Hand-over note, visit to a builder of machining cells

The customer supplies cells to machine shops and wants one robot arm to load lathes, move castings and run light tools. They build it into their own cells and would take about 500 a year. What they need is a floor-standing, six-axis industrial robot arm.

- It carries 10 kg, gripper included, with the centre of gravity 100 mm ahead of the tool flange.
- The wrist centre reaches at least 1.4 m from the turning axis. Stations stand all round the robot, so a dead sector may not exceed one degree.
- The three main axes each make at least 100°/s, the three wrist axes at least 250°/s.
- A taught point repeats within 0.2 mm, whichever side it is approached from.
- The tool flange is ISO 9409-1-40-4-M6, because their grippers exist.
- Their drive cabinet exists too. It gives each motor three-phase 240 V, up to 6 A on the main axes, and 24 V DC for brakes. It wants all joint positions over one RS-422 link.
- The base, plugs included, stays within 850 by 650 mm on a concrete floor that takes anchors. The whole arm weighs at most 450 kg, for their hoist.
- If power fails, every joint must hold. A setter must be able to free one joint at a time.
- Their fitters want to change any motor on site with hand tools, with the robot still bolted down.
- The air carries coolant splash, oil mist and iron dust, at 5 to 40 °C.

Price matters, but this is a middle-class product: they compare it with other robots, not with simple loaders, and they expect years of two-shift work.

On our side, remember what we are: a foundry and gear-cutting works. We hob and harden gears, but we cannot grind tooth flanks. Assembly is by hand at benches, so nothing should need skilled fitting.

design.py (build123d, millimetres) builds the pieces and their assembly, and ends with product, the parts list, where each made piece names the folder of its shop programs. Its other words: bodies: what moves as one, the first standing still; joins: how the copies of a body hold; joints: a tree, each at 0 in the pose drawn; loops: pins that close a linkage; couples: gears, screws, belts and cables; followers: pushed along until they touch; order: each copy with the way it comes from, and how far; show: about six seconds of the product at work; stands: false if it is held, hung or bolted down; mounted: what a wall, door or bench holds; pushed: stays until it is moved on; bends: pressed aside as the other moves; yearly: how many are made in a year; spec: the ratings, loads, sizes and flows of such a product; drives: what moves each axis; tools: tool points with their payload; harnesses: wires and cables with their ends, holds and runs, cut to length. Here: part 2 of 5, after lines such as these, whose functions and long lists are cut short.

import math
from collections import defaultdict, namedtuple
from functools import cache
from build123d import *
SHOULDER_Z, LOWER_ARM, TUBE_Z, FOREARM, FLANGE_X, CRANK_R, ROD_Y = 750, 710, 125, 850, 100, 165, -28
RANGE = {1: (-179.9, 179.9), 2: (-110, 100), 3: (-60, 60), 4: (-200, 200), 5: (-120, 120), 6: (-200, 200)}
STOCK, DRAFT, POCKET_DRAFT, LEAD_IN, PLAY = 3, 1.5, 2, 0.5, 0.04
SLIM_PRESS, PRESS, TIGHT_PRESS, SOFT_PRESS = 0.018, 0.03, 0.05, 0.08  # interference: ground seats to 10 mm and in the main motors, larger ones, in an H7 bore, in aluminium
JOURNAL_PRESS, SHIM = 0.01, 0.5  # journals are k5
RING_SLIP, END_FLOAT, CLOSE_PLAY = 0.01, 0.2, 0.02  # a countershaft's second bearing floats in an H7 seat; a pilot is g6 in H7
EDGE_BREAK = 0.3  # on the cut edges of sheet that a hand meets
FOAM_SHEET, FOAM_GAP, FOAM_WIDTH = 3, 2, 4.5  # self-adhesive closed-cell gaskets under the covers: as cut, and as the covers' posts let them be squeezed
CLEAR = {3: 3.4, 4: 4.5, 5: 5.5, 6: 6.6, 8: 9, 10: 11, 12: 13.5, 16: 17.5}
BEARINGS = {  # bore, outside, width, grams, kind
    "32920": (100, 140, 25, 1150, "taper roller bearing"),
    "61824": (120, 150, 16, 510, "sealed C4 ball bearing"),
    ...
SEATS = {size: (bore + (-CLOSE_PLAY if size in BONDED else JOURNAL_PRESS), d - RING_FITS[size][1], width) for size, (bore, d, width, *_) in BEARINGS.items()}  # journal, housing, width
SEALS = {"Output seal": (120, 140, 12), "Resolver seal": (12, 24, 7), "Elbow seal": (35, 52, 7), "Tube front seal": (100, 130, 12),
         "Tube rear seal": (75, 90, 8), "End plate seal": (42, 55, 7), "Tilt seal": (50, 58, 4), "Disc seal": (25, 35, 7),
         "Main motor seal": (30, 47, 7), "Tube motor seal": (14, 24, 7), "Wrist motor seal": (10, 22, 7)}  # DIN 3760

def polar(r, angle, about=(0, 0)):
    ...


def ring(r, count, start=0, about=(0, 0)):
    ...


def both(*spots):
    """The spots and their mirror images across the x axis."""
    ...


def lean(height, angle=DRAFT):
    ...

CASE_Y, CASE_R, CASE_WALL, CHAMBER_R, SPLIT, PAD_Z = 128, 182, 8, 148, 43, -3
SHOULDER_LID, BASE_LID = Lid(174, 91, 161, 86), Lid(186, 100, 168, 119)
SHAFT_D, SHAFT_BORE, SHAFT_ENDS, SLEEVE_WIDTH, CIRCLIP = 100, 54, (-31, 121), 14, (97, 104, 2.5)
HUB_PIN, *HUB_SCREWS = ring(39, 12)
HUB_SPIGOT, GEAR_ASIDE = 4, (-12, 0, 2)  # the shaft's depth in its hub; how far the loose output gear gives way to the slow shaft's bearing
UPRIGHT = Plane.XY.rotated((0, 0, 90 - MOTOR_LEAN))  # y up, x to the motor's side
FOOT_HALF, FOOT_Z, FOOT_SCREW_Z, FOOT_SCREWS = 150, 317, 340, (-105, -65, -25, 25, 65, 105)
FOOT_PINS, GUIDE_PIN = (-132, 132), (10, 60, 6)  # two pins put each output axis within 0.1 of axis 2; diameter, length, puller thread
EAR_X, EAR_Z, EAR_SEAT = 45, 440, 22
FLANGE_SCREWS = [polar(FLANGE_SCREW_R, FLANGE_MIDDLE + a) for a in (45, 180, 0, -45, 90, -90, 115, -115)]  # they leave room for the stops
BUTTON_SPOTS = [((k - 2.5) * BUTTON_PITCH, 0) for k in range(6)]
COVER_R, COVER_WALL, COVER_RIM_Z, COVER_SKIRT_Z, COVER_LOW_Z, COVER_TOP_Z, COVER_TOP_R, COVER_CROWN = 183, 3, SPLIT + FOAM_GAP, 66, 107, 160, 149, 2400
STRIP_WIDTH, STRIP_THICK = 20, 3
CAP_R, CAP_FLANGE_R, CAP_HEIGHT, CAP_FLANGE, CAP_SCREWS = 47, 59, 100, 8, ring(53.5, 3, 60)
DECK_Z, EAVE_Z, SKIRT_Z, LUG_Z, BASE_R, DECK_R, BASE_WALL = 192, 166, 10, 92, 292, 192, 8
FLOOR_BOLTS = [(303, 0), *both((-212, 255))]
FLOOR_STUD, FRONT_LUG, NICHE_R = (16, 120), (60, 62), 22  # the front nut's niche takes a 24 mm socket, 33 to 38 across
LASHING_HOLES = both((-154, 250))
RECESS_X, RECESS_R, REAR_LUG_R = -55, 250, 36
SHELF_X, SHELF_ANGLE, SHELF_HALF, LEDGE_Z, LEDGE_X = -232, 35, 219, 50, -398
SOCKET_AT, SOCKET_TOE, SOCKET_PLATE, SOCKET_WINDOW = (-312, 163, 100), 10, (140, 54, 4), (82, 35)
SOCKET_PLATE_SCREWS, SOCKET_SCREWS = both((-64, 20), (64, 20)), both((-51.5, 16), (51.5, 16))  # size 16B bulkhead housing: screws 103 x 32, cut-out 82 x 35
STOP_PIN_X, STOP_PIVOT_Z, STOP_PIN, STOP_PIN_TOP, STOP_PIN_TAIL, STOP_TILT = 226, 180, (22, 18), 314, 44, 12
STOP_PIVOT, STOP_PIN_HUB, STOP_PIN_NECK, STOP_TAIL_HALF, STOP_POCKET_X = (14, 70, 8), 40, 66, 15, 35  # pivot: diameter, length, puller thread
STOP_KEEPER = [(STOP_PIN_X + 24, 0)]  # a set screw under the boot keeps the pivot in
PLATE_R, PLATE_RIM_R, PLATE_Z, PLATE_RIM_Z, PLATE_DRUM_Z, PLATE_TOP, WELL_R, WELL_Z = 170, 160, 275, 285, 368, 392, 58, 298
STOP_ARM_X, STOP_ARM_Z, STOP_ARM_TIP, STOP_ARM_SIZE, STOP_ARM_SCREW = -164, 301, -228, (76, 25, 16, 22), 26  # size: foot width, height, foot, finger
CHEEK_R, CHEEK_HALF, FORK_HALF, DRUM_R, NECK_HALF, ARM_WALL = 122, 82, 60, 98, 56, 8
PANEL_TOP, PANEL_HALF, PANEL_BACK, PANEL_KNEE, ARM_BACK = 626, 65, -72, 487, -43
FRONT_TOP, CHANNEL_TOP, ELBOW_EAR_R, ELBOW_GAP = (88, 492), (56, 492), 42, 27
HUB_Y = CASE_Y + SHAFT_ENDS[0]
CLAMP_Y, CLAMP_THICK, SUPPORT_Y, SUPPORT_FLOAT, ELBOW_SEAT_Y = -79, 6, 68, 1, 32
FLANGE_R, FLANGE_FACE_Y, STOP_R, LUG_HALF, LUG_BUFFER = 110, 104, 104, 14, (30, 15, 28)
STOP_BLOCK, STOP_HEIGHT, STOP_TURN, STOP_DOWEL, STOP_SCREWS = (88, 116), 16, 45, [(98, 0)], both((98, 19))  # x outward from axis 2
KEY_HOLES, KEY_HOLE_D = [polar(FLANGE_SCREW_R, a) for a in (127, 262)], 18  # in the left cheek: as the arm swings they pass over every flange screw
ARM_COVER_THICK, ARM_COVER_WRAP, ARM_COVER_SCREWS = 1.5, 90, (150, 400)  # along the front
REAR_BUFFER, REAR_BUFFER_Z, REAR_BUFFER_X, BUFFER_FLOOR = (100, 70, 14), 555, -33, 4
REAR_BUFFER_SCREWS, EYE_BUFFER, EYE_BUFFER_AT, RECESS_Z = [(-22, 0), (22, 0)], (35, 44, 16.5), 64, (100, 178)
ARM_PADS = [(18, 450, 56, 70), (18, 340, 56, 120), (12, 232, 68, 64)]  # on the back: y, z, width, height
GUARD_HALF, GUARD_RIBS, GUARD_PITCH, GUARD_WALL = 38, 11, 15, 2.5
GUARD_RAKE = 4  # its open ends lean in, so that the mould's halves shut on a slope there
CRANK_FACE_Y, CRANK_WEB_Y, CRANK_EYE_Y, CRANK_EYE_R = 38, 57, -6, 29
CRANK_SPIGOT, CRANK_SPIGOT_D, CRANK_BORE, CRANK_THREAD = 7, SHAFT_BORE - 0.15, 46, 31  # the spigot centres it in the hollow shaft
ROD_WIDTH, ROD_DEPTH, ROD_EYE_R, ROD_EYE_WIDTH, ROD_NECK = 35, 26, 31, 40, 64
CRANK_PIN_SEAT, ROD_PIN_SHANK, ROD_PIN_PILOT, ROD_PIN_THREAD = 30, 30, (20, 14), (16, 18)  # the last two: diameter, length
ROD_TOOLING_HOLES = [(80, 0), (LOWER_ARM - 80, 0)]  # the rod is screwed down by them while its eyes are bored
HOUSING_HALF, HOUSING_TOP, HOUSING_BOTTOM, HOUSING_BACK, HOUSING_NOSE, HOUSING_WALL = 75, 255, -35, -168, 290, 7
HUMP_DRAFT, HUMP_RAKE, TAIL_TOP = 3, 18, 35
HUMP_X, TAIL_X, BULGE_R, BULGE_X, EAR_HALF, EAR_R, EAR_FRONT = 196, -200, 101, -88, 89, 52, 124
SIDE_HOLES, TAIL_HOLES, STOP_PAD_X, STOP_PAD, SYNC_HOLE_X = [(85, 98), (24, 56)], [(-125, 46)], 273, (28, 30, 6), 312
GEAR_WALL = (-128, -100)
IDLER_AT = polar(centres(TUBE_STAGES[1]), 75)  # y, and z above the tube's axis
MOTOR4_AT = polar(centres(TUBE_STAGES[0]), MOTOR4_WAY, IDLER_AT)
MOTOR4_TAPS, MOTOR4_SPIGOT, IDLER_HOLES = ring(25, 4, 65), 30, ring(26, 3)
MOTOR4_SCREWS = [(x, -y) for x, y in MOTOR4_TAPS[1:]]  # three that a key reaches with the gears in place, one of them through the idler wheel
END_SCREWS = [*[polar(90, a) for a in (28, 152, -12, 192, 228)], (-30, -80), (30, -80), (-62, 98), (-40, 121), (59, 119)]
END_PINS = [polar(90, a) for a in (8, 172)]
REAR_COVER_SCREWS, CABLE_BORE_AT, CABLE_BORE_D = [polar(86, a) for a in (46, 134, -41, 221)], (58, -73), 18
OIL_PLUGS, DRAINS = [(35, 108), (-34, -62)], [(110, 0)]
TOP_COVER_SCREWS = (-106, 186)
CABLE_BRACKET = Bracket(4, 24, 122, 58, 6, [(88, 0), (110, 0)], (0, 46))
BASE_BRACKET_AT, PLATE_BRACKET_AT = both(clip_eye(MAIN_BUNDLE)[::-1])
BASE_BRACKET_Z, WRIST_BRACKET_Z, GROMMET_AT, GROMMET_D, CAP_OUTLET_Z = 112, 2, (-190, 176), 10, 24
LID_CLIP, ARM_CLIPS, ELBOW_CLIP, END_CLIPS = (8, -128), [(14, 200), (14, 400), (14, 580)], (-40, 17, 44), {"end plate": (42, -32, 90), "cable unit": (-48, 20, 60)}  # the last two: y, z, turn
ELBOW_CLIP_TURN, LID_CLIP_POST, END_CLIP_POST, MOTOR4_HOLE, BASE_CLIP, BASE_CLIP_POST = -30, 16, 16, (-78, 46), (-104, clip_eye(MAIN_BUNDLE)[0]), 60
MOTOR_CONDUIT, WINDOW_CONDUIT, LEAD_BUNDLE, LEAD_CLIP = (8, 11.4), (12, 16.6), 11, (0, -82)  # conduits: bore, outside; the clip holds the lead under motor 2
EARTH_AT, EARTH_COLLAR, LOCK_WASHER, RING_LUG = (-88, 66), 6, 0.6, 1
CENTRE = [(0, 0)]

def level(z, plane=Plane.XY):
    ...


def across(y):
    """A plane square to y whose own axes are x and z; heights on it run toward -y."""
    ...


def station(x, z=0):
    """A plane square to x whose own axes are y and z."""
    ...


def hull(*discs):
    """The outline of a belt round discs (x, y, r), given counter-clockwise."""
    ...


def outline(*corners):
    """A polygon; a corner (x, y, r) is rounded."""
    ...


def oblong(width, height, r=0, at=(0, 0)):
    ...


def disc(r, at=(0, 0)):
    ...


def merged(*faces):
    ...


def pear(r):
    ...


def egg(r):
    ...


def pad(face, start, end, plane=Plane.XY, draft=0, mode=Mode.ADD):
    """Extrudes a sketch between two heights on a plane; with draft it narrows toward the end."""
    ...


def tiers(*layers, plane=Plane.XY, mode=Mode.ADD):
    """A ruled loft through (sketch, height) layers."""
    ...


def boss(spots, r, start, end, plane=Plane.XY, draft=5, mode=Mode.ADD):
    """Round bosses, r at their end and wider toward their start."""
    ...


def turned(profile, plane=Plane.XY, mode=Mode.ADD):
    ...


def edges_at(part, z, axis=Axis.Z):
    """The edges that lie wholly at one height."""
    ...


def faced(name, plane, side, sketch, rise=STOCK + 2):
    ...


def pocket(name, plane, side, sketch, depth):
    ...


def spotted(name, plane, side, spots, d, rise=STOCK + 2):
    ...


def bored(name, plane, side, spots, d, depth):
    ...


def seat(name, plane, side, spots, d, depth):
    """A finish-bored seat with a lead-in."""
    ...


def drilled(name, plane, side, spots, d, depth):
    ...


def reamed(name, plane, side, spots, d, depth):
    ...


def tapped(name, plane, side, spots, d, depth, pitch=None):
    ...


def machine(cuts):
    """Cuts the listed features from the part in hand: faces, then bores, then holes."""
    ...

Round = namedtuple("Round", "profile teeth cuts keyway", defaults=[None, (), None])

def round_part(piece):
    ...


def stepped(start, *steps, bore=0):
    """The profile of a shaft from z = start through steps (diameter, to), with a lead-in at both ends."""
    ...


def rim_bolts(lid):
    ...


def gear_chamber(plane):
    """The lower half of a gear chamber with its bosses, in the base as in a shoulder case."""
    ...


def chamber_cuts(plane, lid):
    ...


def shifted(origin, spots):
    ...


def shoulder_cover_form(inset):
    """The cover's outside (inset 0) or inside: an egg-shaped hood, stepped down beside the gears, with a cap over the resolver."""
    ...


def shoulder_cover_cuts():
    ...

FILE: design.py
@cache
def make_shoulder_cover():
    with BuildPart() as part:
        add(shoulder_cover_form(0))
        add(shoulder_cover_form(COVER_WALL), mode=Mode.SUBTRACT)
        machine(shoulder_cover_cuts())
    return part.part


def foam_gasket(plan):
    """A band inside the outline that plan(inset) gives."""
    with BuildPart() as part:
        pad(plan(0), 0, FOAM_SHEET)
        pad(plan(FOAM_WIDTH), 0, FOAM_SHEET, mode=Mode.SUBTRACT)
    return part.part


@cache
def make_shoulder_gasket():
    return foam_gasket(lambda inset: egg(CASE_R - inset))


@cache
def make_rim_strip():
    with BuildPart() as part:
        pad(egg(COVER_R + STRIP_THICK), 0, STRIP_WIDTH)
        pad(egg(COVER_R), 0, STRIP_WIDTH, mode=Mode.SUBTRACT)
        pad(oblong(1, 60, at=(0, -370)), 0, STRIP_WIDTH, UPRIGHT, mode=Mode.SUBTRACT)  # the ends meet underneath
    return part.part


@cache
def make_blanking_strip():
    with BuildPart() as part:
        pad(hull((*BUTTON_SPOTS[0], 10), (*BUTTON_SPOTS[-1], 10)), 0, 1.5)
    return part.part


@cache
def make_button_bezel():
    with BuildPart() as part:
        add(make_blanking_strip())
        with Locations(*BUTTON_SPOTS):
            Hole(4.5)
    return part.part


def resolver_cap_cuts():
    return [faced("flange", Plane.XY, -1, disc(CAP_FLANGE_R + 10)), drilled("screws", Plane.XY, -1, CAP_SCREWS, CLEAR[4], CAP_FLANGE + 1),
            drilled("cable outlet", across(-CAP_R - 1), 1, [(0, CAP_OUTLET_Z)], GROMMET_D, 9)]


@cache
def resolver_cap_casting():
    with BuildPart() as part:
        boss(CENTRE, CAP_R - 3, -STOCK, CAP_HEIGHT, draft=POCKET_DRAFT)
        fillet(edges_at(part, CAP_HEIGHT), 16)
        boss(CENTRE, CAP_FLANGE_R, -STOCK, CAP_FLANGE, draft=POCKET_DRAFT)
        boss(CENTRE, CAP_R - 8, -STOCK, CAP_HEIGHT - 5, draft=POCKET_DRAFT, mode=Mode.SUBTRACT)
        fillet(edges_at(part, CAP_HEIGHT - 5), 11)
    return part.part


@cache
def make_resolver_cap():
    with BuildPart() as part:
        add(resolver_cap_casting())
        machine(resolver_cap_cuts())
    return part.part


# ================================================================ base
GEARBOX_1 = Plane((0, 0, DECK_Z - SPLIT), x_dir=(-1, 0, 0), z_dir=(0, 0, 1))


def socket_plane(side):
    """The machined seat of a connector plate, on a sloping shelf at the rear."""
    return Plane(Pos(SOCKET_AT[0], side * SOCKET_AT[1], SOCKET_AT[2]) * Rot(0, -SHELF_ANGLE, 0) * Rot(0, 0, side * SOCKET_TOE))


def socket_opening(grow=0):
    return oblong(SOCKET_WINDOW[0] + 32 + 2 * grow, SOCKET_WINDOW[1] + 9 + 2 * grow, 8 + grow)


@cache
def base_form(inset):
    """The base's outside (inset 0) or the room under it."""
    floor = level(SPLIT - DECK_Z, GEARBOX_1)
    shelf_top = LEDGE_Z + lean(SHELF_X + 375, SHELF_ANGLE)
    with BuildPart() as shelves:
        pad(hull((-200, -SHELF_HALF + 10, 16 - inset), (-200, SHELF_HALF - 10, 16 - inset), (LEDGE_X + 16, 183, 16 - inset), (LEDGE_X + 16, -183, 16 - inset)), SKIRT_Z, EAVE_Z, draft=DRAFT)
        side = outline((-420, 0), (-180, 0), (-180, shelf_top - inset), (SHELF_X + inset / 3, shelf_top - inset), (-375 + inset / 3, LEDGE_Z - inset), (-420, LEDGE_Z - inset))
        pad(side, -300, 300, across(0), mode=Mode.INTERSECT)
    with BuildPart() as waist:
        tiers((pear(RECESS_R + 4 - inset), SKIRT_Z), (pear(RECESS_R - inset), EAVE_Z + 9 - inset), (pear(DECK_R - 1), DECK_Z - 2 - inset), plane=floor)
        pad(oblong(-SHELF_X - 24 - inset, 600, at=((SHELF_X - 32 + inset) / 2, 0)), SKIRT_Z, DECK_Z, draft=DRAFT, mode=Mode.INTERSECT)
    with BuildPart() as part:
        front = lambda r: hull((0, 0, r), (-150, 0, r - 5))
        tiers((front(BASE_R - inset), SKIRT_Z), (front(BASE_R - 4 - inset), EAVE_Z - inset), (front(DECK_R), DECK_Z - 1 - inset))
        fillet(edges_at(part, EAVE_Z - inset), 12 - inset)
        pad(oblong(400, 700, at=(RECESS_X - 4 + inset + 200, 0)), SKIRT_Z, DECK_Z, draft=DRAFT, mode=Mode.INTERSECT)
        add(waist.part)
        add(shelves.part)
        tiers((pear(DECK_R + 9 - inset), SKIRT_Z), (pear(DECK_R + 2 - inset), DECK_Z + STOCK - 3 * inset), plane=floor)
        grow = REAR_LUG_R - inset
        pad(hull((-40, -252, grow), (-40, 252, grow), (*FLOOR_BOLTS[1], grow), (*FLOOR_BOLTS[2], grow)), SKIRT_Z, LUG_Z - inset, draft=DRAFT)
    return part.part


@cache
def base_casting():
    front = FLOOR_BOLTS[0]
    with BuildPart() as part:
        add(base_form(0))
        pad(oblong(*FRONT_LUG, 6, (front[0] - 4, 0)), SKIRT_Z, EAVE_Z, draft=DRAFT)
        pad(outline((front[0] + 24, LUG_Z), (400, LUG_Z), (400, EAVE_Z + 1), (BASE_R - 3, EAVE_Z + 1)), -30, 30, across(0), mode=Mode.SUBTRACT)
        add(base_form(BASE_WALL), mode=Mode.SUBTRACT)
        pad(oblong(24, FRONT_LUG[1] - 2, 6, (front[0] - 24, 0)), EAVE_Z - 6, SKIRT_Z, draft=1)
        tiers(*[(hull((*front, r), (350, 0, r)), z) for r, z in ((NICHE_R, LUG_Z), (NICHE_R + 1.5, EAVE_Z + 4))], mode=Mode.SUBTRACT)
        boss(FLOOR_BOLTS[1:], REAR_LUG_R - BASE_WALL + 1, LUG_Z - 4, SKIRT_Z, draft=POCKET_DRAFT)
        boss(LASHING_HOLES, 12, LUG_Z - 4, LUG_Z - 28)
        boss(FLOOR_BOLTS[1:], REAR_LUG_R - 1, SKIRT_Z, -STOCK, draft=3)
        pad(oblong(58, 52, 6, (front[0] - 4, 0)), SKIRT_Z, -STOCK, draft=3)
        tiers((pear(CHAMBER_R + 6), 0), (pear(CHAMBER_R + 9), 16), (pear(DECK_R - 2), 18), (pear(DECK_R), SPLIT - 6), plane=GEARBOX_1)
        gear_chamber(GEARBOX_1)
        pad(oblong(76, 108, 5, (STOP_PIN_X - 2, 0)), EAVE_Z + 2, DECK_Z + STOCK, draft=3)  # pad of the stop pin
        boss([(STOP_PIN_X, 0)], 38, EAVE_Z + 4, STOP_PIVOT_Z - STOP_PIN_TAIL - 12)
        pad(oblong(62, 72, 5, (0, -212)), EAVE_Z + 5, DECK_Z + STOCK, draft=3)  # reference pad for calibration
        boss([*shifted(BASE_BRACKET_AT, CABLE_BRACKET.screws), BASE_CLIP, EARTH_AT], 9, DECK_Z - SPLIT + 2, BASE_BRACKET_Z - STOCK)
        boss([GROMMET_AT], 12, EAVE_Z + 12, DECK_Z + STOCK)
        for side in (1, -1):
            pad(oblong(SOCKET_PLATE[0] + 12, SOCKET_PLATE[1] + 12, 14), -7, 0, socket_plane(side), 37)
            pad(socket_opening(), -17, 0, socket_plane(side), mode=Mode.SUBTRACT)
    return part.part


def stop_pocket_width():
    return 2 * (STOP_PIN_TAIL * math.sin(math.radians(STOP_TILT)) + STOP_TAIL_HALF * math.cos(math.radians(STOP_TILT)))


def base_cuts():
    deck = level(DECK_Z)
    cuts = [
        faced("front foot", Plane.XY, -1, disc(50, FLOOR_BOLTS[0])),
        *[faced("rear foot", Plane.XY, -1, disc(50, spot)) for spot in FLOOR_BOLTS[1:]],
        drilled("floor bolts", Plane.XY, -1, FLOOR_BOLTS, CLEAR[FLOOR_STUD[0]], LUG_Z + 1),
        spotted("bracket seats", level(BASE_BRACKET_Z), -1, [*shifted(BASE_BRACKET_AT, CABLE_BRACKET.screws), BASE_CLIP, EARTH_AT], 20),
        tapped("clip post and earth stud", level(BASE_BRACKET_Z), -1, [BASE_CLIP, EARTH_AT], 5, 11),
        tapped("bracket screws", level(BASE_BRACKET_Z), -1, shifted(BASE_BRACKET_AT, CABLE_BRACKET.screws), 6, 14),
        faced("deck", deck, 1, oblong(760, 560, 60, (-70, -10))),
        *chamber_cuts(GEARBOX_1, BASE_LID),
        tapped("lid screws", level(SPLIT, GEARBOX_1), 1, rim_bolts(BASE_LID), 8, 29),
        spotted("floor bolt seats", level(LUG_Z - 2), 1, FLOOR_BOLTS, 38, 3),
        pocket("stop pin pocket", deck, 1, oblong(STOP_POCKET_X, stop_pocket_width(), 6.5, (STOP_PIN_X, 0)), DECK_Z - STOP_PIVOT_Z + STOP_PIN_TAIL + 4),
        tapped("lashing holes", level(LUG_Z), 1, LASHING_HOLES, 12, 18),
        tapped("reference pad", deck, 1, [(0, -218)], 8, 12),
        drilled("resolver cable", deck, 1, [GROMMET_AT], GROMMET_D, 26),
        tapped("stop pivot keeper", deck, 1, STOP_KEEPER, 4, 7),
        reamed("stop pivot", station(STOP_PIN_X + 37), 1, [(0, STOP_PIVOT_Z)], STOP_PIVOT[0], STOP_PIVOT[1] + 3),
    ]
    return cuts + [tapped("connector plate screws", socket_plane(side), 1, SOCKET_PLATE_SCREWS, 4, 9) for side in (1, -1)]


@cache
def make_base():
    with BuildPart() as part:
        add(base_casting())
        machine(base_cuts())
    return part.part


def connector_plate_cuts():
    return [tapped("housing screws", level(SOCKET_PLATE[2]), 1, SOCKET_SCREWS, 4, 7)]


@cache
def make_connector_plate():
    length, width, thick = SOCKET_PLATE
    with BuildPart() as part:
        pad(oblong(length, width, 8), 0, thick)
        pad(oblong(*SOCKET_WINDOW, 3), 0, thick, mode=Mode.SUBTRACT)
        with Locations(*SOCKET_PLATE_SCREWS):
            Hole(CLEAR[4] / 2)
        machine(connector_plate_cuts())
    return part.part


def stop_pin_outline():
    """Broad round its pivot, under the boot"""
    half = [(STOP_TAIL_HALF, -STOP_PIN_TAIL), (STOP_PIN_HUB / 2, 0, 20), (STOP_PIN[1] / 2, STOP_PIN_NECK, 30), (STOP_PIN[1] / 2, STOP_PIN_TOP - STOP_PIVOT_Z, 2)]
    return outline(*half, *[(-c[0], *c[1:]) for c in reversed(half)])


@cache
def make_stop_pin():
    """Tilts aside in its pocket, so that axis 1 reaches half a turn both ways; origin on its pivot.
    It bears the drive's peak torque. A crash at speed bends its slim neck at about 15 kN, which spares pivot and base.
    To renew it, the boot comes off, the set screw is slackened and the pivot is drawn out by its thread."""
    with BuildPart() as part:
        pad(stop_pin_outline(), -STOP_PIN[0] / 2, STOP_PIN[0] / 2, station(0))
        with Locations(station(0)):
            Hole(STOP_PIVOT[0] / 2 + 0.1)
    return part.part


BOOT_FOLDS = [(62, 84, 0), (62, 84, 12), (42, 60, 22), (48, 64, 28), (46, 60, 36), (34, 40, 44), (36, 42, 50), (STOP_PIN[0] + 7, STOP_PIN[1] + 12, 58)]  # x, y, z
BOOT_WALL = 2.5


@cache
def boot_form(inset):
    with BuildPart() as part:
        tiers(*[(oblong(x - 2 * inset, y - 2 * inset, min(x, y) / 4 - inset / 2), z - (inset if z == BOOT_FOLDS[-1][2] else 0)) for x, y, z in BOOT_FOLDS])
        if inset:
            pad(oblong(*[side - 1 for side in STOP_PIN]), 0, BOOT_FOLDS[-1][2])  # stretched over the pin
    return part.part


@cache
def make_stop_boot():
    with BuildPart() as part:
        add(boot_form(0))
        add(boot_form(BOOT_WALL), mode=Mode.SUBTRACT)
    return part.part


# ================================================================ stand
PLATE_HALF = CASE_Y + PAD_Z
SHAFT_TOP = DECK_Z - SPLIT + SHAFT_ENDS[1]


def half_turn(side):
    """The stand is the same on its right (side -1) as on its left, turned half round."""
    return Plane.XY.rotated((0, 0, 90 - 90 * side))

@cache
def plate_casting():
    wide = PLATE_HALF + STOCK + 1
    with BuildPart() as room:
        pad(hull((105, 72, 30), (-105, 72, 30), (-105, -72, 30), (105, -72, 30)), PLATE_Z - 20, PLATE_TOP - 9, draft=POCKET_DRAFT)
        boss(CENTRE, WELL_R + 7, PLATE_TOP, PLATE_Z - 20, draft=POCKET_DRAFT, mode=Mode.SUBTRACT)
        for width, height in ((400, 18), (18, 400)):  # ribs
            pad(oblong(width, height, at=(0, PLATE_BRACKET_AT[1])), PLATE_TOP, PLATE_Z + 2, draft=POCKET_DRAFT, mode=Mode.SUBTRACT)
    with BuildPart() as part:
        boss(CENTRE, PLATE_R - 2, PLATE_RIM_Z, PLATE_DRUM_Z, draft=DRAFT)
        for side in (1, -1):
            pad(outline((side * wide, FOOT_Z - 3), (side * 200, FOOT_Z - 3), (side * 200, PLATE_TOP), (side * (wide - 3), PLATE_TOP)), -200, 200, station(0), mode=Mode.SUBTRACT)
        pad(oblong(2 * FOOT_HALF + 2, 2 * wide + 2, 6), PLATE_RIM_Z, PLATE_TOP, draft=1)
        fillet(edges_at(part, PLATE_TOP), 3)
        boss(CENTRE, PLATE_RIM_R, PLATE_RIM_Z, PLATE_Z)
        add(room.part, mode=Mode.SUBTRACT)
        boss(CENTRE, WELL_R + 5, PLATE_Z + 1, SHAFT_TOP - HUB_SPIGOT - STOCK)
        for side in (1, -1):
            tiers((oblong(58, 44, 8, (EAR_X, wide - 22.6)), PLATE_TOP - 6), (oblong(36, 32, 8, (EAR_X, wide - 18)), EAR_Z + 18), plane=half_turn(side))
        boss(CENTRE, WELL_R - 2, PLATE_TOP, WELL_Z + STOCK, draft=POCKET_DRAFT, mode=Mode.SUBTRACT)
    return part.part


def plate_cuts():
    under, bracket = level(SHAFT_TOP - HUB_SPIGOT), shifted(PLATE_BRACKET_AT, CABLE_BRACKET.screws)
    cuts = [
        faced("hub", under, -1, disc(72)),
        seat("shaft spigot", under, -1, CENTRE, SHAFT_D + PLAY, HUB_SPIGOT),
        bored("cable way", level(SHAFT_TOP), -1, CENTRE, SHAFT_BORE, 32),
        drilled("hub screws", level(SHAFT_TOP), -1, HUB_SCREWS, CLEAR[12], 32),
        drilled("roll pin", level(SHAFT_TOP), -1, [HUB_PIN], 10, 14),
        spotted("screw seat", level(WELL_Z), 1, CENTRE, 104),
        faced("bracket seat", level(PLATE_TOP - 2), 1, oblong(110, 44, 11, (92, PLATE_BRACKET_AT[1])), 3),
        tapped("bracket screws", level(PLATE_TOP - 2), 1, bracket, 6, 14),
        tapped("lead clips", level(PLATE_TOP), 1, both(LEAD_CLIP), 5, 10),
        faced("stop arm seat", station(STOP_ARM_X), -1, oblong(120, STOP_ARM_SIZE[1] + 2, 11, (0, STOP_ARM_Z)), 8),
        tapped("stop arm screws", station(STOP_ARM_X), -1, [(side * STOP_ARM_SCREW, STOP_ARM_Z) for side in (1, -1)], 10, 17),
    ]
    for side in (1, -1):
        face = Plane(half_turn(side).location * across(PLATE_HALF).location)
        cuts += [faced("gearbox face", face, -1, oblong(400, 190, 30, (0, FOOT_Z + 93)), 8),
                 tapped("foot screws", face, -1, [(x, FOOT_SCREW_Z) for x in FOOT_SCREWS] + [(EAR_X, EAR_Z)], 12, 21),
                 reamed("guide pin", face, -1, [(x, FOOT_SCREW_Z) for x in FOOT_PINS], 10, 16)]
    return cuts


@cache
def make_intermediate_plate():
    with BuildPart() as part:
        add(plate_casting())
        machine(plate_cuts())
    return part.part


def stop_arm_outline():
    (width, _, foot, finger), reach = STOP_ARM_SIZE, STOP_ARM_X - STOP_ARM_TIP
    half = [(0, width / 2), (foot, width / 2, 3), (foot, finger / 2 + 1, 5), (reach, finger / 2 - 2, 3)]
    return outline(*half, *[(c[0], -c[1], *c[2:]) for c in reversed(half)])


def stop_arm_cuts():
    return [drilled("screws", station(0), -1, [(side * STOP_ARM_SCREW, 0) for side in (1, -1)], CLEAR[10], STOP_ARM_SIZE[2] + 1)]


@cache
def make_stop_arm():
    with BuildPart() as part:
        pad(stop_arm_outline(), -STOP_ARM_SIZE[1] / 2, STOP_ARM_SIZE[1] / 2)
        machine(stop_arm_cuts())
    return part.part


def stop_planes():
    """Where the two stops of axis 2 stand, in the stand's x and z: the lug's buffers meet them flat, one degree past the range."""
    return [Plane.XY.rotated((0, 0, 90 - end + side * (1 + STOP_TURN))) for end, side in zip(RANGE[2], (1, -1))]


def stop_spots(spots):
    return [tuple(plane.from_local_coords(spot))[:2] for plane in stop_planes() for spot in spots]


def support_flange():
    """Carries the lower arm's third bearing, whose inner ring floats on a greased g6 journal; its screw holes leave room to centre it. z is the stand's y."""
    back, (bore, _, width) = CASE_Y + PAD_Z, BEARINGS["61824"][:3]
    journal, shoulder = bore - CLOSE_PLAY, SUPPORT_Y + width + SUPPORT_FLOAT
    profile = [(106, SUPPORT_Y - 2, 1), (journal, SUPPORT_Y - 2, 1), (journal, shoulder), (128, shoulder), (128, 90), (156, 90, 2), (156, 97),
               (170, FLANGE_FACE_Y), (2 * FLANGE_R, FLANGE_FACE_Y, 2), (2 * FLANGE_R, back, 1), (160, back, 1), (160, 103), (150, 98), (106, 98, 1)]
    flat = lambda spots: [(-x, z) for x, z in spots]
    face = level(FLANGE_FACE_Y)
    return Round(profile, cuts=[bored("screw heads", face, -1, flat(FLANGE_SCREWS), 19, 11), drilled("screws", face, -1, flat(FLANGE_SCREWS), 12, 22),
                                tapped("stop screws", face, -1, flat(stop_spots(STOP_SCREWS)), 8, 24), reamed("stop dowels", face, -1, flat(stop_spots(STOP_DOWEL)), 12, 22)])


@cache
def make_support_flange():
    return round_part(support_flange())


def arm_stop_outline():
    """A block with a slanted face at each end, so that it serves on either side."""
    inner, outer = STOP_BLOCK
    face = lambda x: lean(x, STOP_TURN) - (LUG_HALF + LUG_BUFFER[2]) / math.cos(math.radians(STOP_TURN))
    half = [(inner, face(inner), 3), (outer - 4, face(outer - 4), 2), (outer, face(outer - 4), 2)]
    return outline(*half, *[(x, -y, r) for x, y, r in reversed(half)])


def arm_stop_cuts():
    top = level(STOP_HEIGHT)
    return [bored("screw heads", top, 1, STOP_SCREWS, 14, 8.5), drilled("screws", top, 1, STOP_SCREWS, CLEAR[8], STOP_HEIGHT + 0.5), reamed("dowel", top, 1, STOP_DOWEL, 12, STOP_HEIGHT + 0.5)]


@cache
def make_arm_stop():
    """Its dowel takes the blow in shear; the screws only hold it down."""
    with BuildPart() as part:
        pad(arm_stop_outline(), 0, STOP_HEIGHT)
        machine(arm_stop_cuts())
    return part.part


# ================================================================ lower arm, crank and rod
def slope_plane(r, top):
    """The plane that touches a radius about axis 2 in front and passes through top (x, z); its y runs up the arm."""
    angle = math.degrees(math.atan2(top[1], top[0]) - math.acos(r / math.hypot(*top)))
    (x, z), (nx, nz) = polar(r, angle), polar(1, angle)
    return Plane((x, 0, z), x_dir=(0, 1, 0), z_dir=(nx, 0, nz))


ARM_FRONT, ARM_CHANNEL = slope_plane(CHEEK_R, FRONT_TOP), slope_plane(DRUM_R, CHANNEL_TOP)
FRONT_LENGTH = math.sqrt(math.hypot(*FRONT_TOP) ** 2 - CHEEK_R ** 2)
GUARD_SCREWS = [(side * (GUARD_HALF + 6), along) for side in (1, -1) for along in (505, 625)]  # on ARM_CHANNEL
REAR_SEAT = Plane((REAR_BUFFER_X, 0, REAR_BUFFER_Z), x_dir=(0, -1, 0), z_dir=(-1, 0, 0))
RECESS_SLOPE = Vector(ARM_BACK - 1, 0, RECESS_Z[1] - RECESS_Z[0]).normalized()
EYE_SEAT = Plane(Vector(0, ROD_Y, RECESS_Z[0]) + RECESS_SLOPE * EYE_BUFFER_AT, x_dir=(0, -1, 0), z_dir=(-RECESS_SLOPE.Z, 0, RECESS_SLOPE.X))


def arm_half(z):
    """Half the lower arm's width at a height."""
    return CHEEK_HALF + (PANEL_HALF - CHEEK_HALF) * z / PANEL_TOP


def arm_taper(inset, low=-130, high=PANEL_TOP + 10):
    """The arm's outline from behind."""
    return outline(*[(side * (arm_half(z) - inset), z) for side, z in ((-1, low), (1, low), (1, high), (-1, high))])


def arm_cover_screws():
    return [(side * (arm_half(along) - 16), along) for along in ARM_COVER_SCREWS for side in (1, -1)]


@cache
def lower_arm_body():
    with BuildPart() as box:  # the closed section between the side panels, and its neck
        pad(merged(hull((0, 0, DRUM_R), (*CHANNEL_TOP, 0), (ARM_BACK, CHANNEL_TOP[1], 0)), disc(DRUM_R)), -100, 100, across(0))
        pad(oblong(100, 900, at=(ARM_BACK - 50, 300)), -100, 100, across(0), mode=Mode.SUBTRACT)
        pad(arm_taper(6), -150, 150, station(0), mode=Mode.INTERSECT)
        neck_top = ARM_CHANNEL.from_local_coords((0, 660))
        pad(hull((ARM_BACK, 480, 0), (50, 480, 0), (*CHANNEL_TOP, 0), (neck_top.X, neck_top.Z, 0), (ARM_BACK, neck_top.Z, 0)), -NECK_HALF, NECK_HALF, across(0))
    with BuildPart() as ears:
        for way in (1, -1):
            pad(oblong(2 * NECK_HALF + 5, 320, at=(0, 620)), 0, way * 60, station(0), 1)
        pad(hull((ARM_BACK, 480, 0), (40, 480, 0), (0, LOWER_ARM, ELBOW_EAR_R)), -100, 100, across(0), mode=Mode.INTERSECT)
    with BuildPart() as hubs:
        turned([(0, 70), (190, 70), (190, 80), (140, 92), (116, 94), (114, 110), (0, 110)], across(0))
        turned([(0, -70), (196, -70), (196, -80), (162, -90), (0, -90)], across(0))
        left, right = SUPPORT_Y + BEARINGS["61824"][2] + STOCK, -HUB_Y - HUB_SPIGOT - STOCK
        pad(outline((0, left + 1), (-110, left - 1.5), (-110, right + 1.5), (0, right - 1), (110, right + 1.5), (110, left - 1.5)), -110, 110, mode=Mode.INTERSECT)
    with BuildPart() as part:
        for way in (1, -1):
            pad(arm_taper(0), 0, way * 130, station(0), 1)
        touch = ARM_FRONT.origin
        panel = outline((touch.X, touch.Z), FRONT_TOP, (68, FRONT_TOP[1] + 4), (60, PANEL_TOP - 2, 8), (0, PANEL_TOP),  # the corner lies on the parting
                        (PANEL_BACK, PANEL_KNEE, 20), (PANEL_BACK, 0))
        pad(merged(disc(CHEEK_R), panel), -100, 100, across(0), mode=Mode.INTERSECT)
        for way in (1, -1):
            tiers((arm_taper(15), 0), (arm_taper(12.5), way * 130), plane=station(0), mode=Mode.SUBTRACT)
        add(box.part)
        add(ears.part)
        pad(disc(CHEEK_R - 0.5) & oblong(200, 300, at=(-100, 0)), -74, 74, across(0))
        add(hubs.part)
        lug = [(x, STOP_R + side * half) for side in (1, -1) for x, half in ((side * (LUG_HALF + STOCK), 16), (0, 16.6), (-side * (LUG_HALF + STOCK), 16))]
        pad(outline(*lug), -76, 2 - STOCK - FLANGE_FACE_Y, across(0))
        pad(outline((0, 1 - CHEEK_R), (16, 4 - CHEEK_R, 2), (16, 17 - CHEEK_R, 2), (0, 18 - CHEEK_R), (-16, 17 - CHEEK_R, 2), (-16, 4 - CHEEK_R, 2)), 78, 102, across(0))  # sync lug
        pad(oblong(2 * NECK_HALF + 10, REAR_BUFFER[1] + 3, 2), 0, 30, REAR_SEAT, -POCKET_DRAFT, Mode.SUBTRACT)
        for y, z, width, height in ARM_PADS:
            pad(oblong(width, height, 6, (y, z)), ARM_BACK + 1, ARM_BACK - 2, station(0), 20)
        boss(arm_cover_screws(), 7, -34, 0, ARM_FRONT, 7)
        boss(ARM_CLIPS, 7, -2, 3, ARM_CHANNEL, 10)
    return part.part


@cache
def lower_arm_room():
    """The cored hollow: the fork for the crank, the inside of the box, and the openings that lead out of them."""
    with BuildPart() as part:
        pad(outline((ARM_BACK + ARM_WALL, RECESS_Z[1] + 3), (ARM_WALL + 1, RECESS_Z[0] + 1), (ARM_WALL + 1, 60), (DRUM_R - ARM_WALL - 5, 60), (CHANNEL_TOP[0] - ARM_WALL - 13, 650, 10), (ARM_BACK + ARM_WALL, 650, 10)), -90, 90, across(0))
        pad(oblong(200, REAR_BUFFER[1] + 40), 4, -ARM_WALL, REAR_SEAT, 45, Mode.SUBTRACT)
        pad(outline((-FORK_HALF, 50), (FORK_HALF, 50), (FORK_HALF, 115), (66, 150), (56, 470), (48, 490), (48, 660), (-48, 660), (-48, 490), (-56, 470), (-66, 150), (-FORK_HALF, 115)),
            -100, 150, station(0), mode=Mode.INTERSECT)
        boss(REAR_BUFFER_SCREWS, 8, 0, -19, REAR_SEAT, mode=Mode.SUBTRACT)
        boss(CENTRE, 9, 0, -20, EYE_SEAT, mode=Mode.SUBTRACT)
        swing = outline((0, -RECESS_Z[0]), *both((6, 88))[::-1], (0, RECESS_Z[0]), (ARM_BACK - 1, RECESS_Z[1]), (-130, RECESS_Z[1]), (-130, -130), (0, -130))  # the crank is free past the buffers
        pad(merged(disc(DRUM_R - ARM_WALL + 1), swing), -FORK_HALF, FORK_HALF, across(0))
        pad(oblong(40, 96, 16, (0, 98)), 40, 130, station(0))  # the harness comes out here
        boss(CENTRE, 66, 0, -100, across(0), 0)
        boss(CENTRE, SHAFT_BORE / 2 - STOCK, 0, 110, across(0), 0)
        boss(CENTRE, 50, 0, -CLAMP_Y - STOCK, across(0), 0)
        pad(oblong(2 * ELBOW_GAP, 110, 8, (0, LOWER_ARM + 7)), -70, 70, station(0))
        boss(CENTRE, 18, 640, 680, draft=0)
        boss([(0, LOWER_ARM)], 18, -80, 80, across(0), 0)
    return part.part


def lower_arm_cuts():
    right, left, elbow = across(-HUB_Y), across(SUPPORT_Y + BEARINGS["61824"][2]), [(0, LOWER_ARM)]
    cuts = [
        faced("hub", across(-HUB_Y - HUB_SPIGOT), 1, disc(66), 7),
        seat("shaft spigot", across(-HUB_Y - HUB_SPIGOT), 1, CENTRE, SHAFT_D + PLAY, HUB_SPIGOT),
        bored("hub bore", right, 1, CENTRE, SHAFT_BORE, 23),
        drilled("hub screws", right, 1, HUB_SCREWS, CLEAR[12], 23),
        drilled("roll pin", right, 1, [HUB_PIN], 10, 23),
        faced("lug", across(FLANGE_FACE_Y - 2), -1, oblong(60, 54, 11, (0, STOP_R))),
        faced("bearing boss", left, -1, disc(80), 6),
        seat("support bearing", left, -1, CENTRE, *SEATS["61824"][1:]),
        bored("bearing lip", across(SUPPORT_Y), -1, CENTRE, 142, 9),
        bored("clamp ring seat", across(-FORK_HALF), -1, CENTRE, 104, -CLAMP_Y - FORK_HALF),
        drilled("key holes", left.offset(-2), -1, KEY_HOLES, KEY_HOLE_D, 27),
        tapped("cover screws", ARM_FRONT, 1, arm_cover_screws(), 5, 12),
        tapped("cable clips", ARM_CHANNEL.offset(3), 1, ARM_CLIPS, 5, 14),
        tapped("guard screws", ARM_CHANNEL, 1, GUARD_SCREWS, 4, 10),
        tapped("rear buffer", REAR_SEAT, 1, REAR_BUFFER_SCREWS, 5, 14),
        tapped("eye buffer", EYE_SEAT, 1, CENTRE, 6, 14),
    ]
    for side in (1, -1):
        ear = across(side * NECK_HALF)
        cuts += [faced("ear", ear, -side, disc(ELBOW_EAR_R + 14, elbow[0])),
                 seat("elbow bearing", ear, -side, elbow, SEATS["30205"][1], NECK_HALF - ELBOW_SEAT_Y),
                 bored("ear bore", across(side * ELBOW_SEAT_Y), -side, elbow, 42, ELBOW_SEAT_Y - ELBOW_GAP + 1),
                 pocket("buffer seat", across(FLANGE_FACE_Y - 1), -1, oblong(14, 50, 6, (side * (LUG_HALF + 7), STOP_R)), LUG_BUFFER[1] + 2),
                 *[tapped("equipment holes", across(side * arm_half(z)), -side, [(x, z) for x in xs], 8, 30) for xs, z in (((-30, 30), 216), ((0,), 364))]]
    return cuts + [tapped("buffer screws", station(LUG_HALF), 1, [(FLANGE_FACE_Y - 2 - LUG_BUFFER[1] / 2, STOP_R)], 5, 2 * LUG_HALF + 2)]


@cache
def make_lower_arm():
    with BuildPart() as part:
        add(lower_arm_body())
        add(lower_arm_room(), mode=Mode.SUBTRACT)
        machine(lower_arm_cuts())
    return part.part


def clamp_ring():
    return Round(stepped(0, (SHAFT_D, CLAMP_THICK), bore=SHAFT_BORE), cuts=[drilled("screws", level(CLAMP_THICK), 1, [HUB_PIN, *HUB_SCREWS], CLEAR[12], CLAMP_THICK + 1)])


@cache
def make_clamp_ring():
    return round_part(clamp_ring())


ARM_COVER_HALF = arm_half(0) - 4, arm_half(FRONT_TOP[1]) - 3


def arm_cover_outline(start):
    wide, narrow = ARM_COVER_HALF
    half = [(wide, start), (wide, 5, 50), (narrow, FRONT_LENGTH, 4)]
    return outline(*half, *[(-x, *rest) for x, *rest in reversed(half)])


@cache
def make_arm_cover():
    """Closes the cable channel on the arm's front and curls under the shoulder; drawn on ARM_FRONT."""
    with BuildPart() as part:
        pad(arm_cover_outline(0), 0, ARM_COVER_THICK)
        with Locations(*arm_cover_screws()):
            Hole(3.2)
        revolve(Plane.XZ * oblong(2 * ARM_COVER_HALF[0], ARM_COVER_THICK, at=(0, ARM_COVER_THICK / 2)), Axis((0, 0, -CHEEK_R), (1, 0, 0)), ARM_COVER_WRAP)
        cut_faces = part.faces().sort_by(SortBy.AREA)[:-4]
        chamfer([edge for face in cut_faces for edge in face.edges() if abs(edge.length - ARM_COVER_THICK) > 0.01], EDGE_BREAK)
    return part.part


@cache
def guard_form(inset):
    """A ribbed tunnel, drawn on ARM_CHANNEL from the top of the arm cover."""
    arch = lambda grow: oblong(2 * (GUARD_HALF + grow - inset), 2 * (34 + grow - inset), 14 + grow - inset)
    layers = [(arch(grow), (k + part) * GUARD_PITCH) for k in range(GUARD_RIBS) for grow, part in ((-4, 0), (0, 0.5))]
    start, length, top = FRONT_LENGTH + 3, GUARD_RIBS * GUARD_PITCH, 40
    side = outline((start, 0), (start + length, 0), (start + length - lean(top, GUARD_RAKE), top), (start + lean(top, GUARD_RAKE), top))
    with BuildPart() as part:
        tiers(*layers, (arch(-4), length), plane=Plane((0, start, 0), x_dir=(1, 0, 0), z_dir=(0, 1, 0)))
        pad(side, -2 * GUARD_HALF, 2 * GUARD_HALF, station(0), mode=Mode.INTERSECT)
    return part.part


@cache
def make_ribbed_guard():
    with BuildPart() as part:
        add(guard_form(0))
        pad(oblong(2 * GUARD_HALF + 22, 140, 4, (0, 565)), 0, GUARD_WALL)
        add(guard_form(GUARD_WALL), mode=Mode.SUBTRACT)
        with Locations(*GUARD_SCREWS):
            Hole(CLEAR[4] / 2)
    return part.part


def buffer(width, length, height, screw, spots=CENTRE):
    """A moulded block with deeply sunk screws."""
    with BuildPart() as part:
        pad(oblong(width, length, 3), 0, height, draft=1)
        with Locations(*[(*spot, height) for spot in spots]):
            CounterBoreHole(CLEAR[screw] / 2, screw, height - BUFFER_FLOOR)
    return part.part


@cache
def make_rear_buffer():
    return buffer(*REAR_BUFFER, 5, REAR_BUFFER_SCREWS)


@cache
def make_eye_buffer():
    return buffer(*EYE_BUFFER, 6)


@cache
def make_lug_buffer():
    return buffer(LUG_BUFFER[1], LUG_BUFFER[0], LUG_BUFFER[2], 5)


@cache
def make_front_buffer():
    with BuildPart() as part:
        tiers((oblong(88, 46, 5), 0), (oblong(80, 34, 4), 26))
        tiers((oblong(74, 20, 3), 26), (oblong(70, 16, 3), 42))
    return part.part


@cache
def make_name_plate():
    with BuildPart() as part:
        pad(oblong(136, 46, 3), 0, 8)
    return part.part


@cache
def crank_casting():
    """z is the stand's y, and the pin lies on +x."""
    pin = [(CRANK_R, 0)]
    with BuildPart() as part:
        pad(hull((0, 0, 56), (CRANK_R, 0, CRANK_EYE_R + 1)), CRANK_WEB_Y, CRANK_EYE_Y - STOCK, draft=DRAFT)
        side = outline((-70, CRANK_FACE_Y - STOCK), (54, CRANK_FACE_Y - STOCK), (CRANK_R - CRANK_EYE_R - 2, CRANK_EYE_Y - STOCK), (CRANK_R - 40, -30), (-70, -30))
        pad(side, -80, 80, across(0), mode=Mode.SUBTRACT)
        boss(CENTRE, SHAFT_D / 2 + STOCK, CRANK_WEB_Y, HUB_Y + CRANK_SPIGOT + STOCK, draft=DRAFT)
        tiers((hull((90, 0, 28), (112, 0, 23)), -10), (hull((90, 0, 24), (112, 0, 19)), CRANK_WEB_Y - 14), mode=Mode.SUBTRACT)
        for mouth in (CRANK_FACE_Y - 10, HUB_Y + CRANK_SPIGOT + STOCK):
            boss(CENTRE, CRANK_BORE / 2 - 5, mouth, CRANK_WEB_Y, draft=POCKET_DRAFT, mode=Mode.SUBTRACT)
    return part.part


def crank_cuts():
    top, tip, eye = level(HUB_Y), level(HUB_Y + CRANK_SPIGOT), level(CRANK_EYE_Y)
    return [
        faced("spigot", tip, 1, disc(62)),
        pocket("hub face", tip, 1, Face(disc(76).outer_wire(), [disc(CRANK_SPIGOT_D / 2).outer_wire()]), CRANK_SPIGOT),
        pocket("hub rim", top, 1, Face(disc(76).outer_wire(), [disc(SHAFT_D / 2 + 1).outer_wire()]), HUB_Y - CRANK_WEB_Y),
        bored("cable way", tip, 1, CENTRE, CRANK_BORE, 64 + CRANK_SPIGOT),
        tapped("hub screws", top, 1, HUB_SCREWS, 10, CRANK_THREAD),
        drilled("roll pin", top, 1, [HUB_PIN], 10, 14),
        faced("inner face", level(CRANK_FACE_Y), -1, disc(57), 8),
        faced("eye", eye, -1, disc(44, (CRANK_R, 0))),
        seat("crank pin", eye, -1, [(CRANK_R, 0)], CRANK_PIN_SEAT, 42),
    ]


@cache
def make_crank():
    with BuildPart() as part:
        add(crank_casting())
        machine(crank_cuts())
    return part.part


ROD_BEARING_Y = ROD_Y - BEARINGS["NNF5005"][2] / 2, ROD_Y + BEARINGS["NNF5005"][2] / 2


def crank_pin():
    outer, inner = ROD_BEARING_Y
    profile = stepped(outer + 0.5, (BEARINGS["NNF5005"][0], inner), (31, CRANK_EYE_Y - 1.5), (36, CRANK_EYE_Y), (CRANK_PIN_SEAT + TIGHT_PRESS, CRANK_EYE_Y + 40))
    return Round(profile, cuts=[tapped("end screw", level(outer + 0.5), -1, CENTRE, 8, 18)])


@cache
def make_crank_pin():
    return round_part(crank_pin())


@cache
def rod_casting():
    """Drawn flat: x from the lower eye to the upper, z across its width. The shank flares into both eyes."""
    def shank_outline(less):
        half = [(0, ROD_EYE_R - 3 - less), (ROD_NECK, (ROD_DEPTH + 1) / 2 - less, 80 + less)]
        half += [(LOWER_ARM - x, *rest) for x, *rest in reversed(half)]
        return outline(*half, *[(x, -y, *r) for x, y, *r in reversed(half)])

    with BuildPart() as part:
        for way in (1, -1):
            tiers((shank_outline(0), 0), (shank_outline(lean(ROD_WIDTH / 2, 3)), way * ROD_WIDTH / 2))
        fillet([e for z in (1, -1) for e in edges_at(part, z * ROD_WIDTH / 2) if 1 < e.center().X < LOWER_ARM - 1], 4)
        for way in (1, -1):
            boss([(0, 0), (LOWER_ARM, 0)], ROD_EYE_R - 1, 0, way * (ROD_EYE_WIDTH / 2 + STOCK), draft=3)
    return part.part


def rod_cuts():
    eyes, (_, d, width) = [(0, 0), (LOWER_ARM, 0)], SEATS["NNF5005"]
    return [*[faced("eye", level(side * ROD_EYE_WIDTH / 2), side, disc(ROD_EYE_R + 5, eye)) for side in (-1, 1) for eye in eyes],
            drilled("tooling holes", level(ROD_WIDTH / 2), 1, ROD_TOOLING_HOLES, CLEAR[5], ROD_WIDTH + 1),
            seat("bearings", level(-ROD_EYE_WIDTH / 2), -1, eyes, d, (ROD_EYE_WIDTH + width) / 2),
            bored("bearing lips", level(ROD_EYE_WIDTH / 2), 1, eyes, 41, (ROD_EYE_WIDTH - width) / 2 + 0.5)]


def rod_eye_ring():
    """Pressed in behind the bearing; being aluminium too, it stays tight when the rod is warm."""
    return Round(stepped(-ROD_EYE_WIDTH / 2, (SEATS["NNF5005"][1] + SOFT_PRESS, -BEARINGS["NNF5005"][2] / 2), bore=39))


@cache
def make_rod_eye_ring():
    return round_part(rod_eye_ring())


@cache
def make_parallel_rod():
    with BuildPart() as part:
        add(rod_casting())
        machine(rod_cuts())
    return part.part


# ================================================================ upper arm
ROD_SLOT = ROD_Y - 23, ROD_Y + 23
SPACER_Y = ROD_SLOT[1] - 1
ROD_THREAD_Y = SPACER_Y + ROD_PIN_PILOT[1] + 3
CAP_SEAT_D, CAP_SEAT = 68, 4
ELBOW_PILOT, ELBOW_FLANGE, ELBOW_SCREWS = SEALS["Elbow seal"][0], (66, 78, 83), ring(25, 6)  # flange: diameter, from, to
ELBOW_BEARING_Y = ELBOW_SEAT_Y + 0.5, ELBOW_SEAT_Y + 0.5 + BEARINGS["30205"][2]


def tube_station(x):
    return station(x, TUBE_Z)


def bulge_outline(inset=0):
    """The rear of the housing round the final gear: (y, z) about the tube's axis."""
    return merged(disc(BULGE_R - inset) & oblong(300, 200, at=(0, 11 + inset)), oblong(158 - 2 * inset, 70, 12 - inset, (0, -54 + inset)))


def end_outline():
    top = HOUSING_TOP - TUBE_Z
    return merged(bulge_outline(), outline((-HOUSING_HALF, 0), (HOUSING_HALF, 0), (HOUSING_HALF - lean(top, HUMP_DRAFT), top, 2), (lean(top, HUMP_DRAFT) - HOUSING_HALF, top, 2)))


def chamber_outline():
    return merged(disc(79), disc(42, IDLER_AT), disc(33, MOTOR4_AT))


def hump_outline(inset, rake=0):
    r, back = HOUSING_HALF - inset, HOUSING_BACK - STOCK - 3.5 + inset / 2
    return hull((HUMP_X - rake, 0, r), (back, r, 0), (back, -r, 0))


@cache
def housing_body():
    back, top, drop = HOUSING_BACK - STOCK, HOUSING_TOP + STOCK, TUBE_Z - HOUSING_BOTTOM
    with BuildPart() as ears:
        pad(hull((0, 0, EAR_R), (EAR_FRONT, TUBE_Z, 0), (EAR_FRONT - 6, TUBE_Z + 12, 0), (-EAR_R, TUBE_Z + 12, 0), (-EAR_R - 4, TUBE_Z, 0), (-39, -34, 12)), -100, 100, across(0))
        wide = EAR_HALF + STOCK + 2
        pad(outline((wide - 3.2, -60), (wide, TUBE_Z), (HOUSING_HALF - 4, TUBE_Z + 10), (4 - HOUSING_HALF, TUBE_Z + 10), (-wide, TUBE_Z), (3.2 - wide, -60)), -80, 140, station(0), mode=Mode.INTERSECT)
        fillet([e for e in ears.edges() if abs(e.center().Y) > EAR_HALF and e.center().Z < TUBE_Z - 1], 11)
    with BuildPart() as tail:
        pad(outline((TAIL_X, TAIL_TOP), (TAIL_X + 2, HOUSING_BOTTOM, 30), (0, HOUSING_BOTTOM), (0, TUBE_Z), (back, TUBE_Z), (back, TAIL_TOP)), -100, 100, across(0))
        low = HOUSING_HALF + 4 - lean(drop + 5, 1)
        pad(outline((low, HOUSING_BOTTOM - 5), (HOUSING_HALF + 4, TUBE_Z), (-HOUSING_HALF - 4, TUBE_Z), (-low, HOUSING_BOTTOM - 5)), -220, 10, station(0), mode=Mode.INTERSECT)
        fillet([e for e in tail.edges() if abs(e.center().Y) > HOUSING_HALF and e.center().Z < TAIL_TOP - 1], 7)
    with BuildPart() as part:
        tiers((hump_outline(0), TUBE_Z), (hump_outline(lean(top - TUBE_Z, HUMP_DRAFT), HUMP_RAKE), top))
        turned([(0, back), (2 * HOUSING_HALF - 0.6, back), (2 * HOUSING_HALF - 0.6, HOUSING_NOSE + STOCK), (0, HOUSING_NOSE + STOCK)], tube_station(0))
        pad(bulge_outline(), back, BULGE_X - 8, tube_station(0))
        turned([(0, BULGE_X - 8), (2 * BULGE_R, BULGE_X - 8), (2 * BULGE_R - 8, BULGE_X), (140, BULGE_X + 10), (0, BULGE_X + 10)], tube_station(0))
        pad(oblong(*STOP_PAD[:2], 4, (STOP_PAD_X, 0)), TUBE_Z - HOUSING_HALF + 4, TUBE_Z - HOUSING_HALF - STOP_PAD[2], draft=5)  # rests on the front buffer while the rod is off
        add(tail.part)
        add(ears.part)
    return part.part


@cache
def housing_rooms():
    """The cored hollows: motor bay and tube tunnel with the gear chamber, and the room for the elbow and the rod."""
    inner = HOUSING_HALF - HOUSING_WALL
    with BuildPart() as bay:
        tiers((hump_outline(HOUSING_WALL + 0.5), TUBE_Z), (hump_outline(HOUSING_WALL + 6, HUMP_RAKE), HOUSING_TOP - 16))
        turned([(0, -180), (2 * inner, -180), (2 * inner, 236), (112, 248), (112, 310), (0, 310)], tube_station(0))
        pad(oblong(200, 200, at=(GEAR_WALL[1] + STOCK - 100, 0)), 0, 300, mode=Mode.SUBTRACT)
        pad(oblong(40, 200, at=(256, 0)), TUBE_Z + 56, 300, mode=Mode.SUBTRACT)
        pad(oblong(274, 120, 12, (GEAR_WALL[1] + STOCK + 137, 0)), HOUSING_TOP - 30, HOUSING_TOP + 20)
        boss(CENTRE, 35, GEAR_WALL[0] - 10, GEAR_WALL[1] + 10, tube_station(0), 0)
        pad(chamber_outline(), HOUSING_BACK - 30, GEAR_WALL[0] - STOCK, tube_station(0))
        block = lambda less: oblong(44 - less, 220 - 2 * less, at=(HOUSING_BACK - STOCK - 22 + less / 2, 0))  # the core's ends form both end faces
        tiers((block(3), TAIL_TOP), (block(0), TUBE_Z), (block(4), HOUSING_TOP + 10))
        turned([(0, HOUSING_NOSE + STOCK), (160, HOUSING_NOSE + STOCK), (160, 310), (0, 330)], tube_station(0))
    with BuildPart() as elbow:
        pad(outline((-172, -42), (-140, -22), (-112, 30), (-112, 64), (140, 64), (140, -70), (-172, -70)), -FORK_HALF, FORK_HALF, across(0))
        pad(oblong(2 * FORK_HALF, 60, at=(0, 80)), -60, 140, station(0))
        boss(CENTRE, HOUSING_HALF, -130, 150, tube_station(0), 0, Mode.SUBTRACT)
        boss([ELBOW_CLIP[:2]], 7, 56, ELBOW_CLIP[2], mode=Mode.SUBTRACT)
        pad(merged(oblong(120, 102, at=(-160, -20)), disc(ROD_EYE_R + 2, (-CRANK_R, 0))), -ROD_SLOT[0], -ROD_SLOT[1], across(0))
        pad(oblong(80, 48, 16, (-150, 2)), -32, -FORK_HALF - 6, across(0))
        boss([(-CRANK_R, 0)], 14, -ROD_SLOT[1], STOCK - ROD_SLOT[1], across(0), 10, Mode.SUBTRACT)
    return bay.part, elbow.part

def housing_cuts():
    back, wall, nose = tube_station(HOUSING_BACK), tube_station(GEAR_WALL[0]), tube_station(HOUSING_NOSE)
    pivot, (_, seal_d, seal_width) = [(-CRANK_R, 0)], SEALS["Tube rear seal"]
    cuts = [
        faced("top rim", level(HOUSING_TOP), 1, oblong(500, 200, 40, (45, 0))),
        pocket("motor face", level(HOUSING_TOP), 1, oblong(22, 94, 10, (GEAR_WALL[1] + 11, -17)), 84),
        tapped("cover posts", level(HOUSING_TOP), 1, [(x, 0) for x in TOP_COVER_SCREWS], 5, 10),
        faced("gasket face", back, -1, oblong(280, 260, 26, (0, 40)), 9),
        pocket("gear wall", wall.offset(-STOCK - 1), -1, merged(disc(78), disc(41, IDLER_AT), disc(32, MOTOR4_AT)), STOCK + 1),
        seat("rear bearing", wall, -1, CENTRE, *SEATS["61914"][1:]),
        seat("rear seal", wall.offset(BEARINGS["61914"][2]), -1, CENTRE, seal_d, seal_width + 1),
        bored("tube way", wall.offset(BEARINGS["61914"][2] + seal_width + 1), -1, CENTRE, 80, 8),
        seat("idler bearing", wall, -1, [IDLER_AT], *SEATS["6000"][1:]),
        bored("idler relief", wall.offset(BEARINGS["6000"][2]), -1, [IDLER_AT], 20, 1),
        seat("motor spigot", wall, -1, [MOTOR4_AT], MOTOR4_SPIGOT, 30),
        bored("motor screw heads", wall, -1, shifted(MOTOR4_AT, MOTOR4_SCREWS), 10, 6),
        drilled("motor screws", wall, -1, shifted(MOTOR4_AT, MOTOR4_SCREWS), CLEAR[5], 29),
        tapped("end plate screws", back, -1, END_SCREWS, 5, 14),
        reamed("end plate dowels", back, -1, END_PINS, 6, 10),
        bored("cable way", back, -1, [CABLE_BORE_AT], CABLE_BORE_D, 80),
        faced("nose", nose, 1, disc(86), 7),
        seat("front seal", nose, 1, CENTRE, *SEALS["Tube front seal"][1:]),
        seat("front bearing", nose.offset(-SEALS["Tube front seal"][2]), 1, CENTRE, SEATS["61918"][1], BEARINGS["61918"][2] + 2),
        drilled("motor cable", level(40), -1, [MOTOR4_HOLE], 20, 55),
        drilled("drain", level(45), -1, DRAINS, 6, 20),
        tapped("cable clip", level(ELBOW_CLIP[2]), -1, [ELBOW_CLIP[:2]], 5, 8),
        spotted("rod pin head", across(-HOUSING_HALF + 4), 1, pivot, 36, 8),
        seat("rod pin shank", across(-HOUSING_HALF + 4), 1, pivot, ROD_PIN_SHANK, 21),
        spotted("spacer seat", across(SPACER_Y), 1, pivot, ROD_PIN_SHANK - 0.5, 4),
        reamed("rod pin pilot", across(SPACER_Y), 1, pivot, *ROD_PIN_PILOT),
        tapped("rod pin", across(SPACER_Y + ROD_PIN_PILOT[1]), 1, pivot, ROD_PIN_THREAD[0], ROD_PIN_THREAD[1] + 11),
    ]
    for side in (1, -1):
        ear, floor = across(side * EAR_HALF), across(side * ELBOW_FLANGE[1])
        cuts += [faced("ear", ear, -side, oblong(260, 290, 20, (48, 35)), 6),
                 tapped("equipment holes", ear, -side, SIDE_HOLES, 8, 12),
                 tapped("tail equipment hole", across(side * (HOUSING_HALF + 4)), -side, TAIL_HOLES, 6, 8),
                 seat("cap and pin flange", ear, -side, CENTRE, CAP_SEAT_D, EAR_HALF - ELBOW_FLANGE[1]),
                 seat("pin pilot", floor, -side, CENTRE, ELBOW_PILOT, ELBOW_FLANGE[1] - FORK_HALF + 1),
                 tapped("pin screws", floor, -side, ELBOW_SCREWS, 6, ELBOW_FLANGE[1] - FORK_HALF + 2)]
    return cuts


@cache
def make_upper_housing():
    with BuildPart() as part:
        add(housing_body())
        for room in housing_rooms():
            add(room, mode=Mode.SUBTRACT)
        machine(housing_cuts())
    return part.part


def elbow_pin():
    """Piloted through the housing's ear and screwed down by its flange; a picked shim on its shoulder preloads the bearing. z is the distance from the arm's middle."""
    (d, start, top), (inner, outer), journal, pilot_d = ELBOW_FLANGE, ELBOW_BEARING_Y, BEARINGS["30205"][0], ELBOW_PILOT - CLOSE_PLAY
    profile = stepped(inner, (journal, outer + SHIM), (pilot_d, start), (d, top))
    profile[3] += (1,)  # leads the seal's lip on
    return Round(profile, cuts=[drilled("screws", level(top), 1, ELBOW_SCREWS, CLEAR[6], top - start + 0.5), tapped("grease nipple", level(top), 1, CENTRE, 6, 7),
                                drilled("grease way", level(top - 9), 1, CENTRE, 4, top - outer - 9), drilled("grease outlet", station(pilot_d / 2), 1, [(0, outer + 3)], 2, pilot_d / 2)])


@cache
def make_elbow_pin():
    return round_part(elbow_pin())


def elbow_cap():
    return Round([(0, CAP_SEAT + 1), (CAP_SEAT_D - 6, CAP_SEAT + 1), (CAP_SEAT_D - 6, 0), (CAP_SEAT_D + SOFT_PRESS, 0, LEAD_IN), (CAP_SEAT_D + SOFT_PRESS, CAP_SEAT), (76, CAP_SEAT), (76, CAP_SEAT + 1.5), (70, CAP_SEAT + 3), (0, CAP_SEAT + 3)])


@cache
def make_elbow_cap():
    return round_part(elbow_cap())


def rod_pin():
    """Journalled in both ears of the housing's tail; its thread only clamps the bearing's inner ring."""
    head, (pilot_d, _), (thread_d, length) = -HOUSING_HALF + 3.5, ROD_PIN_PILOT, ROD_PIN_THREAD
    profile = stepped(head - 6, (34, head), (ROD_PIN_SHANK - CLOSE_PLAY, ROD_BEARING_Y[0]), (BEARINGS["NNF5005"][0], ROD_BEARING_Y[1] - 0.5),
                      (pilot_d - CLOSE_PLAY, ROD_THREAD_Y - 4), (thread_d - 3, ROD_THREAD_Y), (thread_d, ROD_THREAD_Y + length))
    for corner in (4, 6, 8):  # each journal is led into its bore
        profile[corner] += (LEAD_IN,)
    return Round(profile, cuts=[drilled("spanner holes", level(head - 6), -1, ring(8, 2), 5, 7)])
